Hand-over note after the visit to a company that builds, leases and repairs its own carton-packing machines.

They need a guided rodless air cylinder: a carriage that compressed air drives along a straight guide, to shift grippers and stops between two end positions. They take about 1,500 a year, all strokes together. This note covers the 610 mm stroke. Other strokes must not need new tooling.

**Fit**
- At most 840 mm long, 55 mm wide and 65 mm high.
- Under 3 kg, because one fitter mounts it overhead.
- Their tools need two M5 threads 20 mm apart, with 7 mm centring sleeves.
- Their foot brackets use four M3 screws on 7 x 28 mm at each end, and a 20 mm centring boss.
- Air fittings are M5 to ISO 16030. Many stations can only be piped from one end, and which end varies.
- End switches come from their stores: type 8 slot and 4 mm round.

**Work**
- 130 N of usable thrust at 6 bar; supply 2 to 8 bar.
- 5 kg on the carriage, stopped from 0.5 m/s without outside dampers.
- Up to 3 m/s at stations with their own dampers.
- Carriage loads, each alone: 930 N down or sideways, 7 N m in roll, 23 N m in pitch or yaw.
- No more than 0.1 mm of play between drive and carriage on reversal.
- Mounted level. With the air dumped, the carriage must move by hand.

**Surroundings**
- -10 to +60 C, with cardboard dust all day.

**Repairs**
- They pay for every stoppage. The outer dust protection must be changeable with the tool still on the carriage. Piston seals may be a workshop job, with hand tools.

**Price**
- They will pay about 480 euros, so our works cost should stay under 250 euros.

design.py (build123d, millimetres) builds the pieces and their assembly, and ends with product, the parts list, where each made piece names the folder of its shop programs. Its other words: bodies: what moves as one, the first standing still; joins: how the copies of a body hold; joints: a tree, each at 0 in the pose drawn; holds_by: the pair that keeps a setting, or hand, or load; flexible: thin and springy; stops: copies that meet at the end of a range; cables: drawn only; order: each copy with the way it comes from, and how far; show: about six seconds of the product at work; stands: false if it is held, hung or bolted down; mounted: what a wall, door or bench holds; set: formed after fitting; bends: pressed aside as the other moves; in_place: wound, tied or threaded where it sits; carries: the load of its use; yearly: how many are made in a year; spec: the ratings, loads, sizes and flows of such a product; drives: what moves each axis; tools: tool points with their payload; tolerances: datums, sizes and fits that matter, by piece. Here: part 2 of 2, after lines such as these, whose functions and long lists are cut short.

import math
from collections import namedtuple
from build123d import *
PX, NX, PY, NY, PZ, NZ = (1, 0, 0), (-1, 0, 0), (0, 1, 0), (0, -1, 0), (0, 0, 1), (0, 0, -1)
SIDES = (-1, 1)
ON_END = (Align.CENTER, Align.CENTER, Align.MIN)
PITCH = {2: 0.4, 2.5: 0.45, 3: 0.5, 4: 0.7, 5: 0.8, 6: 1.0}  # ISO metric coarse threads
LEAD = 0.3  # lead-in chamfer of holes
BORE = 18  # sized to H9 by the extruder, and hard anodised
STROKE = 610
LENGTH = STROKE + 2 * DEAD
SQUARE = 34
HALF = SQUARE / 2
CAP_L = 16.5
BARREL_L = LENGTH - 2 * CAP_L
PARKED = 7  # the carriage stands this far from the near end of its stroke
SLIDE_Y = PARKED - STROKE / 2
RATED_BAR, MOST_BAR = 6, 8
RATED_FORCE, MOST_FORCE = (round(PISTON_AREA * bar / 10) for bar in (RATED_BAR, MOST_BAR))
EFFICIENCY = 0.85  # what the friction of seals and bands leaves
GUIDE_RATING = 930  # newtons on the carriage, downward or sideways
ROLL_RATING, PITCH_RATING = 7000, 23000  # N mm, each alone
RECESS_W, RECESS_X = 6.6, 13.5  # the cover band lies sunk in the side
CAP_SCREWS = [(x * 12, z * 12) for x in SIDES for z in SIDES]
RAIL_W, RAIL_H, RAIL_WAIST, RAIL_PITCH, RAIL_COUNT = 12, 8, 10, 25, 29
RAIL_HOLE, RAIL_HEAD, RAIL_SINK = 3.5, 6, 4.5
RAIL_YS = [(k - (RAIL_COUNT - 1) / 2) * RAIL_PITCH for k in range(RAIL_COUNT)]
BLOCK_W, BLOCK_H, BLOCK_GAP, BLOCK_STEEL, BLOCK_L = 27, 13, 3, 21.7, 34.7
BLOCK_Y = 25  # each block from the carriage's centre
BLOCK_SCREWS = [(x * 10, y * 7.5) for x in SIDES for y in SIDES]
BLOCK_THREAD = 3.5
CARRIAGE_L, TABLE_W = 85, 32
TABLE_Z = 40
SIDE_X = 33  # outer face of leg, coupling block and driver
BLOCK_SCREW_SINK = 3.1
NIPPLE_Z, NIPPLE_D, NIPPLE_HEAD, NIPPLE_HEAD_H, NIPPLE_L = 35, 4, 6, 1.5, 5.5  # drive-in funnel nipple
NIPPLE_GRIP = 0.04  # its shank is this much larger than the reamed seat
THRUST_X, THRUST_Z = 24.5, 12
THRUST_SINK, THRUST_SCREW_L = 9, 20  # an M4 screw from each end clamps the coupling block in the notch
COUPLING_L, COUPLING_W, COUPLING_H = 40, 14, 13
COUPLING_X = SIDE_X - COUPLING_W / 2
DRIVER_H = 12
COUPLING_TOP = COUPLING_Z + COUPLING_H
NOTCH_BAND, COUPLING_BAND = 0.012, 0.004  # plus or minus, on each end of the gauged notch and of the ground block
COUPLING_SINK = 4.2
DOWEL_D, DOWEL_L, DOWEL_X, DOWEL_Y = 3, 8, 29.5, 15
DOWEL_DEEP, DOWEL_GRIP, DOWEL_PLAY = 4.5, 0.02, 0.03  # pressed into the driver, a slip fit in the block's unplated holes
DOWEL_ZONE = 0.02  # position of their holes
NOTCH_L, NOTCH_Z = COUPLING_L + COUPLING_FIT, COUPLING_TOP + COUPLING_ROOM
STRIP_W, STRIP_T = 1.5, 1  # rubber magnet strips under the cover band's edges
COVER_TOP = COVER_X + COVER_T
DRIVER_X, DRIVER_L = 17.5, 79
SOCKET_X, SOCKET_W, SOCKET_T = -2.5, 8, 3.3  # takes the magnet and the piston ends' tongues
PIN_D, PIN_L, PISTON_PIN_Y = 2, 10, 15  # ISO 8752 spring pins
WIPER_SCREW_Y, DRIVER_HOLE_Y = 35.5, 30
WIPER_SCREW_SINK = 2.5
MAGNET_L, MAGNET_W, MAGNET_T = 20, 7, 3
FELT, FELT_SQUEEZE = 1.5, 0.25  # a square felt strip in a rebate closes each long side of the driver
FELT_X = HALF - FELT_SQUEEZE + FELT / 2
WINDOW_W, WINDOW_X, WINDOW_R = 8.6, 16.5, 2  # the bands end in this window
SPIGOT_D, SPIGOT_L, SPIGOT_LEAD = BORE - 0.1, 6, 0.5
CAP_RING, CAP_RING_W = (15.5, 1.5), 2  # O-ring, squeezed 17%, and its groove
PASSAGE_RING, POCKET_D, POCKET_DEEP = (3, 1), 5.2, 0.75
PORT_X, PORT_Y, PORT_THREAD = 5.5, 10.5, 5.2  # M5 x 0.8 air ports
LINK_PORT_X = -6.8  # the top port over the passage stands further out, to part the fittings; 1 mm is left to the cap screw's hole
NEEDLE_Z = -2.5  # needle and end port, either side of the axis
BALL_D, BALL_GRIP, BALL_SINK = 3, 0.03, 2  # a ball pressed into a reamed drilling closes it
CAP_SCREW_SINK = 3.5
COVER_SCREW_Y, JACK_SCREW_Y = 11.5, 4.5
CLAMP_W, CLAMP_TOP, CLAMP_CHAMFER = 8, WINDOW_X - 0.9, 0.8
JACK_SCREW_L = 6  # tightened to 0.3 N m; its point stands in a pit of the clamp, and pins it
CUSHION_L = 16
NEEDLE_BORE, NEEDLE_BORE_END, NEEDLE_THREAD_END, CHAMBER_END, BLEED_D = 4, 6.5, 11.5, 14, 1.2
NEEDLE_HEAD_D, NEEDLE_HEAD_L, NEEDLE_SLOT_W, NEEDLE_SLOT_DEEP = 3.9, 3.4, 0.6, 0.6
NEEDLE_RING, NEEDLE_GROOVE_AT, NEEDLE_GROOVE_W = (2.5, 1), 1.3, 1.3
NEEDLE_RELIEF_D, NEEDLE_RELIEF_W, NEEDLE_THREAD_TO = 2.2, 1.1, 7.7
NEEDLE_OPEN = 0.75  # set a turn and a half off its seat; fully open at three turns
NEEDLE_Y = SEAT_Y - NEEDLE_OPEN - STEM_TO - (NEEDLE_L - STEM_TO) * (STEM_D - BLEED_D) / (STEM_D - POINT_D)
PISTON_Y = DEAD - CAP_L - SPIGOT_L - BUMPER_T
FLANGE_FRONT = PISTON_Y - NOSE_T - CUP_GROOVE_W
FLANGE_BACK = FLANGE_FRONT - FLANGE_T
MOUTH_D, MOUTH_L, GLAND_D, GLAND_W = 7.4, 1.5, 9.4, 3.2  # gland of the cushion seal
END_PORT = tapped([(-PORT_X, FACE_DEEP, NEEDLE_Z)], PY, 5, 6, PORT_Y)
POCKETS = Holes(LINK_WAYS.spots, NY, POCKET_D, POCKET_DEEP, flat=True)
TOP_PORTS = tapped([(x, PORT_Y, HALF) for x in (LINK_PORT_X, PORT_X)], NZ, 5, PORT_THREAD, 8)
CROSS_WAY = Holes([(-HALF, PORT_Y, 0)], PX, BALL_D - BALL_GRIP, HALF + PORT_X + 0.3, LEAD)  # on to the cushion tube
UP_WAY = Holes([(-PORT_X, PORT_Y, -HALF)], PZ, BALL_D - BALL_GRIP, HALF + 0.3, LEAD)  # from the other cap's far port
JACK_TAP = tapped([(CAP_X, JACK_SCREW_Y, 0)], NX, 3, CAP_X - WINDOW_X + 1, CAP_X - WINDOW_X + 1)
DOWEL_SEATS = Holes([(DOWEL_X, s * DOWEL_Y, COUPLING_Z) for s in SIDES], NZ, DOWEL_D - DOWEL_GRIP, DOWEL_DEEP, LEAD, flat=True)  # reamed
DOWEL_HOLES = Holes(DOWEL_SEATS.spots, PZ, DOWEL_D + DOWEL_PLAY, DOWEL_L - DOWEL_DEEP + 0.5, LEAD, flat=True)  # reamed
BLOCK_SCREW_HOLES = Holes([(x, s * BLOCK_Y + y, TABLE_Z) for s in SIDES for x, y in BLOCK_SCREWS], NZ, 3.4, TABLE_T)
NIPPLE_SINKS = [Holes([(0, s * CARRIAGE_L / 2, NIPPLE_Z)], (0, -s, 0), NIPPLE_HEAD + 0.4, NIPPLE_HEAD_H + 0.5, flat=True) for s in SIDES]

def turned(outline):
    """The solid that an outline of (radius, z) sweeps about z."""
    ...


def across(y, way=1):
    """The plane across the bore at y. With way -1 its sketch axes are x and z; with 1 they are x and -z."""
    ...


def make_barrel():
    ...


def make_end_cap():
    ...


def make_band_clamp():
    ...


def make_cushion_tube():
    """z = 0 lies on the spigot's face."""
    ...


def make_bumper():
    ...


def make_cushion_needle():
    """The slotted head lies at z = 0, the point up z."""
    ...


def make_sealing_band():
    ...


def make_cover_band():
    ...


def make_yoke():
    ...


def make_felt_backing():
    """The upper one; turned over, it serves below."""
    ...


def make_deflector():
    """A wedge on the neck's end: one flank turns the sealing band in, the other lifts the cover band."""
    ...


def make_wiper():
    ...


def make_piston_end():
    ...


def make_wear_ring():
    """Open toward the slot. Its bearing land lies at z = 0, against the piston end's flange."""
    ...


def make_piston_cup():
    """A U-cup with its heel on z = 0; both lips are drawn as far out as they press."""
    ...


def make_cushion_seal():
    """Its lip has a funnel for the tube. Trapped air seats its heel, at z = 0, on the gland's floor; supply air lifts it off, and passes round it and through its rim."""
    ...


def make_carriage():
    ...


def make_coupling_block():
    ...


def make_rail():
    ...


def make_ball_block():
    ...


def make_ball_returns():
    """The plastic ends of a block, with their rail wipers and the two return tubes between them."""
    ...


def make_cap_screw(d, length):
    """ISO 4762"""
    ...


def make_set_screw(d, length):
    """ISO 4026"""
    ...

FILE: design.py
def make_spring_pin():
    with BuildPart() as pin:
        Cylinder(PIN_D / 2, PIN_L)
        chamfer(pin.edges().filter_by(GeomType.CIRCLE), 0.2)
        Cylinder(PIN_D / 2 - 0.4, PIN_L, mode=Mode.SUBTRACT)
        Box(0.24, PIN_D, PIN_L, align=(Align.CENTER, Align.MIN, Align.CENTER), mode=Mode.SUBTRACT)
    return pin.part


def make_dowel():
    """ISO 2338"""
    with BuildPart() as dowel:
        Cylinder(DOWEL_D / 2, DOWEL_L, align=ON_END)
        chamfer(dowel.edges().filter_by(GeomType.CIRCLE), DOWEL_D / 10)
    return dowel.part


def make_o_ring(bore, cord):
    with BuildPart() as ring:
        Torus((bore + cord) / 2, cord / 2)
    return ring.part


def make_ball():
    with BuildPart() as ball:
        Sphere(BALL_D / 2)
    return ball.part


def make_grease_nipple():
    """Its funnel lies at z = 0, its shank up z."""
    head, shank = NIPPLE_HEAD / 2, (NIPPLE_D + NIPPLE_GRIP) / 2
    return turned([(head - 0.8, 0), (head, 0), (head, NIPPLE_HEAD_H), (shank, NIPPLE_HEAD_H), (shank, NIPPLE_L - LEAD),
                   (shank - LEAD, NIPPLE_L), (0, NIPPLE_L), (0, 0.8), (0.6, 1.2)])


def make_bar(x, y, z):
    with BuildPart() as bar:
        Box(x, y, z)
    return bar.part


AXIS = Pos(0, 0, HALF)
SLIDE = AXIS * Pos(0, SLIDE_Y, 0)
TURN_OVER = (Location(), Rot(180, 0, 0))
CAPS = [AXIS * turn * Pos(0, -LENGTH / 2, 0) for turn in TURN_OVER]  # near, far
PISTONS = [SLIDE * turn for turn in TURN_OVER[::-1]]
BLOCKS = [SLIDE * Pos(0, s * BLOCK_Y, HALF) for s in SIDES]


def facing(at, way):
    """Sets a piece down at a point, with its z along way."""
    return Plane(at, z_dir=way).location


if __name__ == "__main__":
    end_cap, band_clamp, cushion_tube, bumper, needle = make_end_cap(), make_band_clamp(), make_cushion_tube(), make_bumper(), make_cushion_needle()
    piston_end, wear_ring, cup, cushion_seal = make_piston_end(), make_wear_ring(), make_piston_cup(), make_cushion_seal()
    deflector, wiper, ball_block, ball_returns = make_deflector(), make_wiper(), make_ball_block(), make_ball_returns()
    rail_screw, cap_screw, block_screw, cover_screw = make_cap_screw(3, 8), make_cap_screw(3, 20), make_cap_screw(3, 10), make_cap_screw(2.5, 3)
    plug, jack_screw, thrust_screw = make_set_screw(5, 4), make_set_screw(3, JACK_SCREW_L), make_cap_screw(4, THRUST_SCREW_L)
    cap_ring, passage_ring, needle_ring = make_o_ring(*CAP_RING), make_o_ring(*PASSAGE_RING), make_o_ring(*NEEDLE_RING)
    pin, ball, nipple, strip = make_spring_pin(), make_ball(), make_grease_nipple(), make_bar(STRIP_T, BARREL_L, STRIP_W)
    wiper_screw, dowel, felt, felt_backing = make_cap_screw(2, 12), make_dowel(), make_bar(FELT, DRIVER_L, FELT), make_felt_backing()
    needle_seat = facing((PORT_X, NEEDLE_Y, NEEDLE_Z), PY)
    assembly = Compound(children=[
        AXIS * make_barrel(),  # Barrel-1
        AXIS * Pos(0, 0, HALF) * make_rail(),  # Rail-1
        *[AXIS * Pos(0, y, HALF + RAIL_H - RAIL_SINK) * rail_screw for y in RAIL_YS],  # Rail screw
        *[AXIS * Pos(RECESS_X + STRIP_T / 2, 0, s * (RECESS_W - STRIP_W) / 2) * strip for s in SIDES],  # Magnet strip
        AXIS * make_sealing_band(),  # Sealing band-1
        AXIS * make_cover_band(),  # Cover band-1
        *[cap * end_cap for cap in CAPS],  # End cap
        *[cap * facing((x, CAP_SCREW_SINK, z), NY) * cap_screw for cap in CAPS for x, z in CAP_SCREWS],  # Cap screw
        *[cap * across(CAP_L + SPIGOT_L / 2).location * cap_ring for cap in CAPS],  # Cap O-ring
        *[cap * facing((x, y - POCKET_DEEP / 2, z), PY) * passage_ring for cap in CAPS for x, y, z in POCKETS.spots],  # Passage O-ring
        *[cap * across(CAP_L + SPIGOT_L).location * cushion_tube for cap in CAPS],  # Cushion tube
        *[cap * across(CAP_L + SPIGOT_L).location * bumper for cap in CAPS],  # Bumper
        *[cap * needle_seat * needle for cap in CAPS],  # Cushion needle
        *[cap * needle_seat * Pos(0, 0, NEEDLE_GROOVE_AT + NEEDLE_GROOVE_W / 2) * needle_ring for cap in CAPS],  # Needle O-ring
        *[cap * facing(END_PORT.spots[0], NY) * plug for cap in CAPS],  # Port plug
        *[CAPS[1] * facing(spot, PZ) * plug for spot in TOP_PORTS.spots],  # Port plug
        *[cap * facing(h.spots[0], h.way) * Pos(0, 0, BALL_SINK) * ball for cap in CAPS for h in (CROSS_WAY, UP_WAY)],  # Drilling ball
        *[cap * band_clamp for cap in CAPS],  # Band clamp
        *[cap * facing(JACK_TAP.spots[0], PX) * jack_screw for cap in CAPS],  # Sealing band screw
        *[cap * facing((COVER_TOP, COVER_SCREW_Y, 0), PX) * cover_screw for cap in CAPS],  # Cover band screw
        SLIDE * make_yoke(),  # Yoke-1
        SLIDE * Pos(SOCKET_X, 0, 0) * make_bar(MAGNET_W, MAGNET_L, MAGNET_T),  # Piston magnet-1
        *[SLIDE * Pos(FELT_X, 0, s * (DRIVER_H - FELT) / 2) * felt for s in SIDES],  # Side wiper
        *[end * felt_backing for end in PISTONS],  # Felt backing
        *[SLIDE * Pos(x, y, z - DOWEL_DEEP) * dowel for x, y, z in DOWEL_SEATS.spots],  # Coupling dowel
        *[end * piston_end for end in PISTONS],  # Piston end
        *[end * across(FLANGE_BACK, -1).location * wear_ring for end in PISTONS],  # Wear ring
        *[end * across(FLANGE_FRONT).location * cup for end in PISTONS],  # Piston cup
        *[end * across(PISTON_Y - MOUTH_L - GLAND_W).location * cushion_seal for end in PISTONS],  # Cushion seal
        *[end * deflector for end in PISTONS],  # Deflector
        *[end * wiper for end in PISTONS],  # Wiper
        *[end * Pos(SOCKET_X, PISTON_PIN_Y, 0) * pin for end in PISTONS],  # Spring pin
        *[end * facing((SIDE_X - WIPER_SCREW_SINK, WIPER_SCREW_Y, 0), PX) * wiper_screw for end in PISTONS],  # Wiper screw
        *[place * ball_block for place in BLOCKS],  # Ball block
        *[place * ball_returns for place in BLOCKS],  # Ball returns
        SLIDE * make_carriage(),  # Carriage-1
        *[SLIDE * Pos(x, y, z - BLOCK_SCREW_SINK) * block_screw for x, y, z in BLOCK_SCREW_HOLES.spots],  # Block screw
        *[SLIDE * facing(h.spots[0], h.way) * Pos(0, 0, h.depth - NIPPLE_HEAD_H) * nipple for h in NIPPLE_SINKS],  # Grease nipple
        SLIDE * make_coupling_block(),  # Coupling block-1
        SLIDE * Pos(COUPLING_X, 0, COUPLING_TOP - COUPLING_SINK) * make_cap_screw(4, 16),  # Coupling screw-1
        *[SLIDE * facing((THRUST_X, s * (CARRIAGE_L / 2 - THRUST_SINK), THRUST_Z), (0, s, 0)) * thrust_screw for s in SIDES],  # Thrust screw
    ])


def copies(name, count, first=1):
    return [f"{name}-{k}" for k in range(first, first + count)]


def put(names, way, travel):
    return {"put": names if isinstance(names, list) else [names], "from": list(way), "travel": travel}


def cap_steps(k):
    """Fitting out cap k (1 near, 2 far), which is the other way up."""
    up = 1 if k == 1 else -1
    inside, outside = (0, up, 0), (0, -up, 0)
    return {"group": f"cap {k}", "steps": [
        {"put": [f"End cap-{k}"]},
        put(f"Drilling ball-{2 * k - 1}", NX, 10),
        put(f"Drilling ball-{2 * k}", (0, 0, -up), 10),
        put(f"Port plug-{k}", outside, 10),
        *([put(copies("Port plug", 2, 3), NZ, 10)] if k == 2 else []),
        {"group": f"needle {k}", "steps": [{"put": [f"Cushion needle-{k}"]}, put(f"Needle O-ring-{k}", inside, 15)]},
        put(f"@needle {k}", outside, 20),
        {"group": f"tube {k}", "steps": [{"put": [f"Cushion tube-{k}"]}, put(f"Bumper-{k}", outside, 10)]},
        put(f"@tube {k}", inside, 10),
        put(f"Cap O-ring-{k}", inside, 30),
        put(copies("Passage O-ring", 2, 2 * k - 1), inside, 30)]}


def piston_steps(k):
    """Fitting out piston end k (1 near, 2 far)."""
    front, back = (NY, PY) if k == 1 else (PY, NY)
    return {"group": f"piston end {k}", "steps": [
        {"put": [f"Piston end-{k}"]},
        put(f"Piston cup-{k}", front, 10),
        put(f"Cushion seal-{k}", front, 10),
        put(f"Wear ring-{k}", back, 40)]}


def end_bands(length, band):
    """The band that both ends of the notch, or of the coupling block, are held to."""
    return [{"at": [COUPLING_X, s * length / 2, (THRUST_Z + NOTCH_Z) / 2], "place": band} for s in SIDES]


def dowel_bands(holes):
    """The size and position that a pair of reamed dowel holes is held to."""
    return [{"at": [x, y, z + holes.way[2] * holes.depth / 2], "d": holes.d, "size": "H7", "position": DOWEL_ZONE} for x, y, z in holes.spots]


ANODISED, PLATED = "anodised aluminium", "zinc steel"
GUIDE = "profile rail and carriage miniature 12, two standard blocks with top grease inlets, 725 long, 2.84 kN"
TABLE = [0, SLIDE_Y, HALF + TABLE_Z]
NEEDLE_TURN = 360 * NEEDLE_OPEN / PITCH[3]

product = {
    "name": "Guided rodless air cylinder, 18 mm bore, 610 mm stroke",
    "yearly": 1500,
    "pieces": {
        "Barrel": {"folder": "barrel", "material": "aluminium 6063-T6", "finish": ANODISED},
        "End cap": {"folder": "end_cap", "material": "aluminium 6063-T6", "finish": ANODISED, "set": True,
                    "threads": [{"male": False, "d": 3, "pitch": PITCH[3], "from": [PORT_X, NEEDLE_BORE_END, NEEDLE_Z], "to": [PORT_X, NEEDLE_THREAD_END, NEEDLE_Z]}]},
        "Carriage": {"folder": "carriage", "material": "aluminium 6063-T6", "finish": ANODISED},
        "Yoke": {"folder": "yoke", "material": "aluminium 6063-T6", "finish": ANODISED},
        "Coupling block": {"folder": "coupling_block", "material": "steel C45", "finish": PLATED},
        "Band clamp": {"folder": "band_clamp", "material": "free-cutting steel 11SMnPb30", "finish": "blackened steel"},
        "Cushion tube": {"folder": "cushion_tube", "material": "aluminium 6061-T6", "finish": "aluminium"},
        "Cushion needle": {"folder": "cushion_needle", "material": "brass C360", "finish": "nickel",
                           "threads": [{"male": True, "d": 3, "pitch": PITCH[3], "from": [0, 0, NEEDLE_HEAD_L + NEEDLE_RELIEF_W], "to": [0, 0, NEEDLE_THREAD_TO]}]},
        "Piston end": {"folder": "piston_end", "material": "acetal (POM)", "finish": "#e6e0c8 plastic"},
        "Wear ring": {"folder": "wear_ring", "material": "acetal (POM)", "finish": "#e6e0c8 plastic"},
        "Deflector": {"folder": "deflector", "material": "acetal (POM)", "finish": "black plastic"},
        "Wiper": {"folder": "wiper", "material": "acetal (POM)", "finish": "black plastic"},
        "Piston cup": {"folder": "piston_cup", "material": "rubber NBR", "finish": "black rubber"},
        "Cushion seal": {"folder": "cushion_seal", "material": "rubber NBR", "finish": "black rubber"},
        "Bumper": {"folder": "bumper", "material": "rubber NBR", "finish": "black rubber"},
        "Cover band": {"folder": "cover_band", "material": "stainless spring steel 301", "finish": "blackened steel", "flexible": True},
        "Felt backing": {"folder": "felt_backing", "material": "stainless spring steel 301", "finish": "ground steel"},
        "Rail": {"bought": GUIDE, "material": "bearing steel", "finish": "dark steel", "grams": 470},
        "Ball block": {"bought": GUIDE, "material": "bearing steel", "finish": "ground steel", "grams": 30,
                       "threads": [{"male": False, "d": 3, "pitch": PITCH[3], "from": [x, y, BLOCK_H], "to": [x, y, BLOCK_H - BLOCK_THREAD]} for x, y in BLOCK_SCREWS]},
        # The plastic parts of each bought block, which never leave it; the balls are not drawn
        "Ball returns": {"bought": GUIDE, "material": "acetal (POM)", "finish": "black plastic", "grams": 4},
        "Rail screw": {"bought": "ISO4762 M3x8", "finish": "blackened steel"},
        "Cap screw": {"bought": "ISO4762 M3x20", "finish": PLATED},
        "Block screw": {"bought": "ISO4762 M3x10", "finish": PLATED},
        "Coupling screw": {"bought": "ISO4762 M4x16", "finish": "blackened steel"},
        "Cover band screw": {"bought": "ISO4762 M2.5x3", "finish": "blackened steel"},
        "Wiper screw": {"bought": "ISO4762 M2x12", "finish": PLATED},
        "Sealing band screw": {"bought": "ISO4026 M3x6", "finish": PLATED},
        "Thrust screw": {"bought": "ISO4762 M4x20", "finish": PLATED},
        "Coupling dowel": {"bought": "ISO2338 3x8"},
        "Port plug": {"bought": "ISO4026 M5x4", "finish": PLATED},
        "Drilling ball": {"bought": "BALL 3"},
        "Cap O-ring": {"bought": "ORING 15.5x1.5", "material": "rubber NBR"},
        "Passage O-ring": {"bought": "ORING 3x1", "material": "rubber NBR"},
        "Needle O-ring": {"bought": "ORING 2.5x1", "material": "rubber NBR"},
        "Spring pin": {"bought": "slotted spring pin ISO 8752 2 x 10, heavy duty, 2.82 kN", "material": "spring steel", "finish": "oiled spring steel", "grams": 0.146, "flexible": True},
        "Grease nipple": {"bought": "drive-in funnel grease nipple, 4 mm shank, 6 mm head", "material": "steel", "finish": "blackened steel", "grams": 0.6},
        "Piston magnet": {"bought": "neodymium block magnet 20 x 7 x 3, magnetised lengthwise", "material": "neodymium", "finish": "nickel", "grams": 3.2},
        # No catalogue part: a profile maker extrudes it, straight, through the cylinder maker's own die
        "Sealing band": {"bought": "extruded polyurethane sealing band 6 x 2.6 for slotted cylinders, from the reel, 758 as fitted", "material": "TPU", "finish": "#1f58b5 plastic", "grams": 7, "flexible": True},
        "Magnet strip": {"bought": "self-adhesive rubber magnet strip 1.5 x 1, cut to 727", "material": "rubber", "finish": "black rubber", "grams": 4},
        "Side wiper": {"bought": "self-adhesive felt strip 1.5 x 1.5, cut to 79", "material": "felt", "finish": "dark grey felt", "grams": 0.05},
    },
    "bodies": {
        "frame": ["Barrel-1"],
        "slide": ["Yoke-1", "Piston magnet-1", "Carriage-1", "Coupling block-1", "Coupling screw-1", *copies("Block screw", 8),
                  *[c for name in ("Piston end", "Wear ring", "Piston cup", "Cushion seal", "Spring pin", "Deflector", "Wiper", "Wiper screw", "Ball block", "Ball returns", "Grease nipple", "Thrust screw", "Coupling dowel", "Side wiper", "Felt backing") for c in copies(name, 2)]],
        "near needle": ["Cushion needle-1", "Needle O-ring-1"],
        "far needle": ["Cushion needle-2", "Needle O-ring-2"],
    },
    # Screws in metal go in with medium threadlocker, the wiper screws with varnish under the head, the port plugs with sealant; only their threads are listed
    "joins": [
        *[[f"Magnet strip-{k}", "Barrel-1", "glue"] for k in (1, 2)],
        *[[f"Cushion tube-{k}", f"End cap-{k}", "press"] for k in (1, 2)],
        *[[f"Drilling ball-{k}", f"End cap-{(k + 1) // 2}", "press"] for k in (1, 2, 3, 4)],
        *[[f"Spring pin-{k}", "Yoke-1", "press"] for k in (1, 2)],
        *[[f"Coupling dowel-{k}", "Yoke-1", "press"] for k in (1, 2)],
        *[[f"Side wiper-{k}", f"Felt backing-{k}", "glue"] for k in (1, 2)],
        *[[f"Deflector-{k}", "Yoke-1", "snap"] for k in (1, 2)],
        *[[f"Grease nipple-{k}", "Carriage-1", "press"] for k in (1, 2)],
    ],
    "joints": [
        {"name": "stroke", "type": "slide", "on": "frame", "moves": "slide", "at": [0, SLIDE_Y, HALF], "axis": [0, 1, 0], "range": [-PARKED, STROKE - PARKED]},
        # Each needle runs three turns, from its seat to the staked mouth of its gland.
        *[{"name": f"{end} cushion", "type": "screw", "on": "frame", "moves": f"{end} needle", "at": [PORT_X, -s * (LENGTH / 2 - NEEDLE_BORE_END), HALF + s * NEEDLE_Z], "axis": [0, s, 0],
           "pitch": PITCH[3], "range": [-NEEDLE_TURN, NEEDLE_TURN], "holds_by": [f"Needle O-ring-{k}", f"End cap-{k}"]} for k, end, s in ((1, "near", 1), (2, "far", -1))],
    ],
    "stops": [
        {"joint": "stroke", "at": -PARKED, "between": ["Piston end-1", "Bumper-1"]},
        {"joint": "stroke", "at": STROKE - PARKED, "between": ["Piston end-2", "Bumper-2"]},
        *[{"joint": f"{end} cushion", "at": s * NEEDLE_TURN, "between": [f"Cushion needle-{k}", f"End cap-{k}"]} for k, end in ((1, "near"), (2, "far")) for s in SIDES],
    ],
    # The bands stay fast in the caps; the passing yoke bends them aside and lays them back.
    "bends": [
        *[["Sealing band-1", c] for c in ("Yoke-1", *copies("Deflector", 2), *copies("Piston end", 2), *copies("Piston cup", 2))],
        *[["Cover band-1", c] for c in ("Yoke-1", *copies("Deflector", 2), *copies("Wiper", 2))],
    ],
    # The forces are those of 6 and 8 bar before friction. Full speed takes a supply at each cap; fed from one cap it reaches about 2 m/s.
    # Over 0.7 J, the machine's own dampers must meet the carriage's ends.
    "drives": [{"joint": "stroke", "by": ["Barrel-1", "Piston end-1"], "rated": RATED_FORCE, "peak": MOST_FORCE, "speed": 3000, "brake": False}],
    "tools": [{"on": "Carriage-1", "at": TABLE, "payload_kg": 5}],  # an estimate: what the cushions stop from 0.5 m/s
    # Supply: filtered air at 2 to 8 bar from an outside 5/2 valve, on the two M5 ports of the near cap; an outside dump valve is the stop.
    # The port on the slot side drives the carriage away; the other, through the barrel's upper passage, brings it back.
    # There is no electric rail, board or cable: end switches are accessories that drop into the barrel's grooves.
    "cables": [],
    "order": [
        {"put": ["Barrel-1"]},
        put("Rail-1", PZ, 20),
        put(copies("Rail screw", RAIL_COUNT), PZ, 20),
        put(["Ball block-2", "Ball returns-2"], NY, 120),
        put(["Ball block-1", "Ball returns-1"], NY, 70),
        put(copies("Magnet strip", 2), PX, 10),
        piston_steps(1),
        piston_steps(2),
        {"group": "piston", "steps": [
            {"put": ["Yoke-1"]},
            put(copies("Coupling dowel", 2), PZ, 15),
            put("Piston magnet-1", NY, 60),
            put("Deflector-1", NY, 30),
            put("Deflector-2", PY, 30),
            put("@piston end 1", NY, 40),
            put("@piston end 2", PY, 40),
            put(copies("Spring pin", 2), PZ, 20)]},
        put("@piston", NY, 125),
        {"put": ["Sealing band-1"], "in_place": "threaded"},  # laid in the bore first, and threaded through the piston as that goes in
        cap_steps(1),
        cap_steps(2),
        put("@cap 1", NY, 45),
        put("@cap 2", PY, 45),
        put(copies("Cap screw", 4), NY, 25),
        put(copies("Cap screw", 4, 5), PY, 25),
        *[{"put": [f"Band clamp-{k}"], "path": [[WINDOW_X - CLAMP_TOP - 0.3, 0, 0], [0, s * 20, 0]]} for k, s in ((1, -1), (2, 1))],
        put(copies("Sealing band screw", 2), PX, 15),
        {"put": ["Cover band-1"], "in_place": "threaded"},
        put(copies("Cover band screw", 2), PX, 15),
        put("Wiper-1", NY, 12),
        *[{"group": f"side strip {k}", "steps": [{"put": [f"Felt backing-{k}"]}, put(f"Side wiper-{k}", NX, 10)]} for k in (1, 2)],
        put("@side strip 1", PY, 90),
        put("@side strip 2", PY, 90),
        put("Wiper-2", PY, 12),
        put(copies("Wiper screw", 2), PX, 20),
        put("Coupling block-1", PZ, 40),
        {"group": "carriage", "steps": [{"put": ["Carriage-1"]}, put("Grease nipple-1", NY, 10), put("Grease nipple-2", PY, 10)]},
        put("@carriage", PZ, 40),
        put(copies("Block screw", 8), PZ, 15),
        put("Coupling screw-1", PZ, 45),
        put("Thrust screw-1", NY, 25),
        put("Thrust screw-2", PY, 25),
    ],
    "show": [
        {"move": {"stroke": STROKE - PARKED - CUSHION_L}, "seconds": 1.6},
        {"move": {"stroke": STROKE - PARKED}, "seconds": 0.6},
        {"move": {"stroke": CUSHION_L - PARKED}, "seconds": 1.6},
        {"move": {"stroke": -PARKED}, "seconds": 0.6},
        {"move": {"stroke": STROKE / 2}, "seconds": 0.9},
        {"move": {"stroke": 0}, "seconds": 0.9},
    ],
    "tolerances": {
        "Carriage": {"features": end_bands(NOTCH_L, NOTCH_BAND)},
        "Coupling block": {"features": [*end_bands(COUPLING_L, COUPLING_BAND), *dowel_bands(DOWEL_HOLES)]},
        "Yoke": {"features": dowel_bands(DOWEL_SEATS)},
    },
    "stands": False,  # in use, foot brackets (accessories) bolt it down by its end caps
    "mounted": copies("End cap", 2),
    "carries": [{"on": ["Carriage-1"], "newtons": GUIDE_RATING}],
    "spec": {
        "size": [LENGTH, HALF + SIDE_X, HALF + TABLE_Z],
        "grams": 2200,
        "mates": [["End cap-1", "M5"], ["Carriage-1", "M5"]],
        "work": [{"drive": "stroke", "by": "fluid", "out": "stroke", "travel": STROKE, "newtons": round(EFFICIENCY * RATED_FORCE), "rated": RATED_FORCE}],
        "loads": [{"in": "Barrel-1", "bar": MOST_BAR},
                  {"on": "Carriage-1", "newtons": MOST_FORCE, "way": PY, "at": TABLE},
                  {"on": "Carriage-1", "newtons": GUIDE_RATING, "way": PX, "at": TABLE},
                  {"on": "Carriage-1", "newtons": round(ROLL_RATING / (TABLE_W / 2)), "way": NZ, "at": [-TABLE_W / 2, *TABLE[1:]]},
                  {"on": "Carriage-1", "newtons": round(PITCH_RATING / (CARRIAGE_L / 2)), "way": NZ, "at": [0, SLIDE_Y + CARRIAGE_L / 2, TABLE[2]]}],
        "flows": [{"of": "air", "bar": MOST_BAR, "in": [LINK_PORT_X if s < 0 else PORT_X, PORT_Y - LENGTH / 2, SQUARE - 2], "out": [-BORE / 2 + 1.5, -s * (LENGTH / 2 - CAP_L - SPIGOT_L - 1), HALF],
                   "open": {"stroke": STROKE / 2}, "bore": 2} for s in SIDES],
    },
}
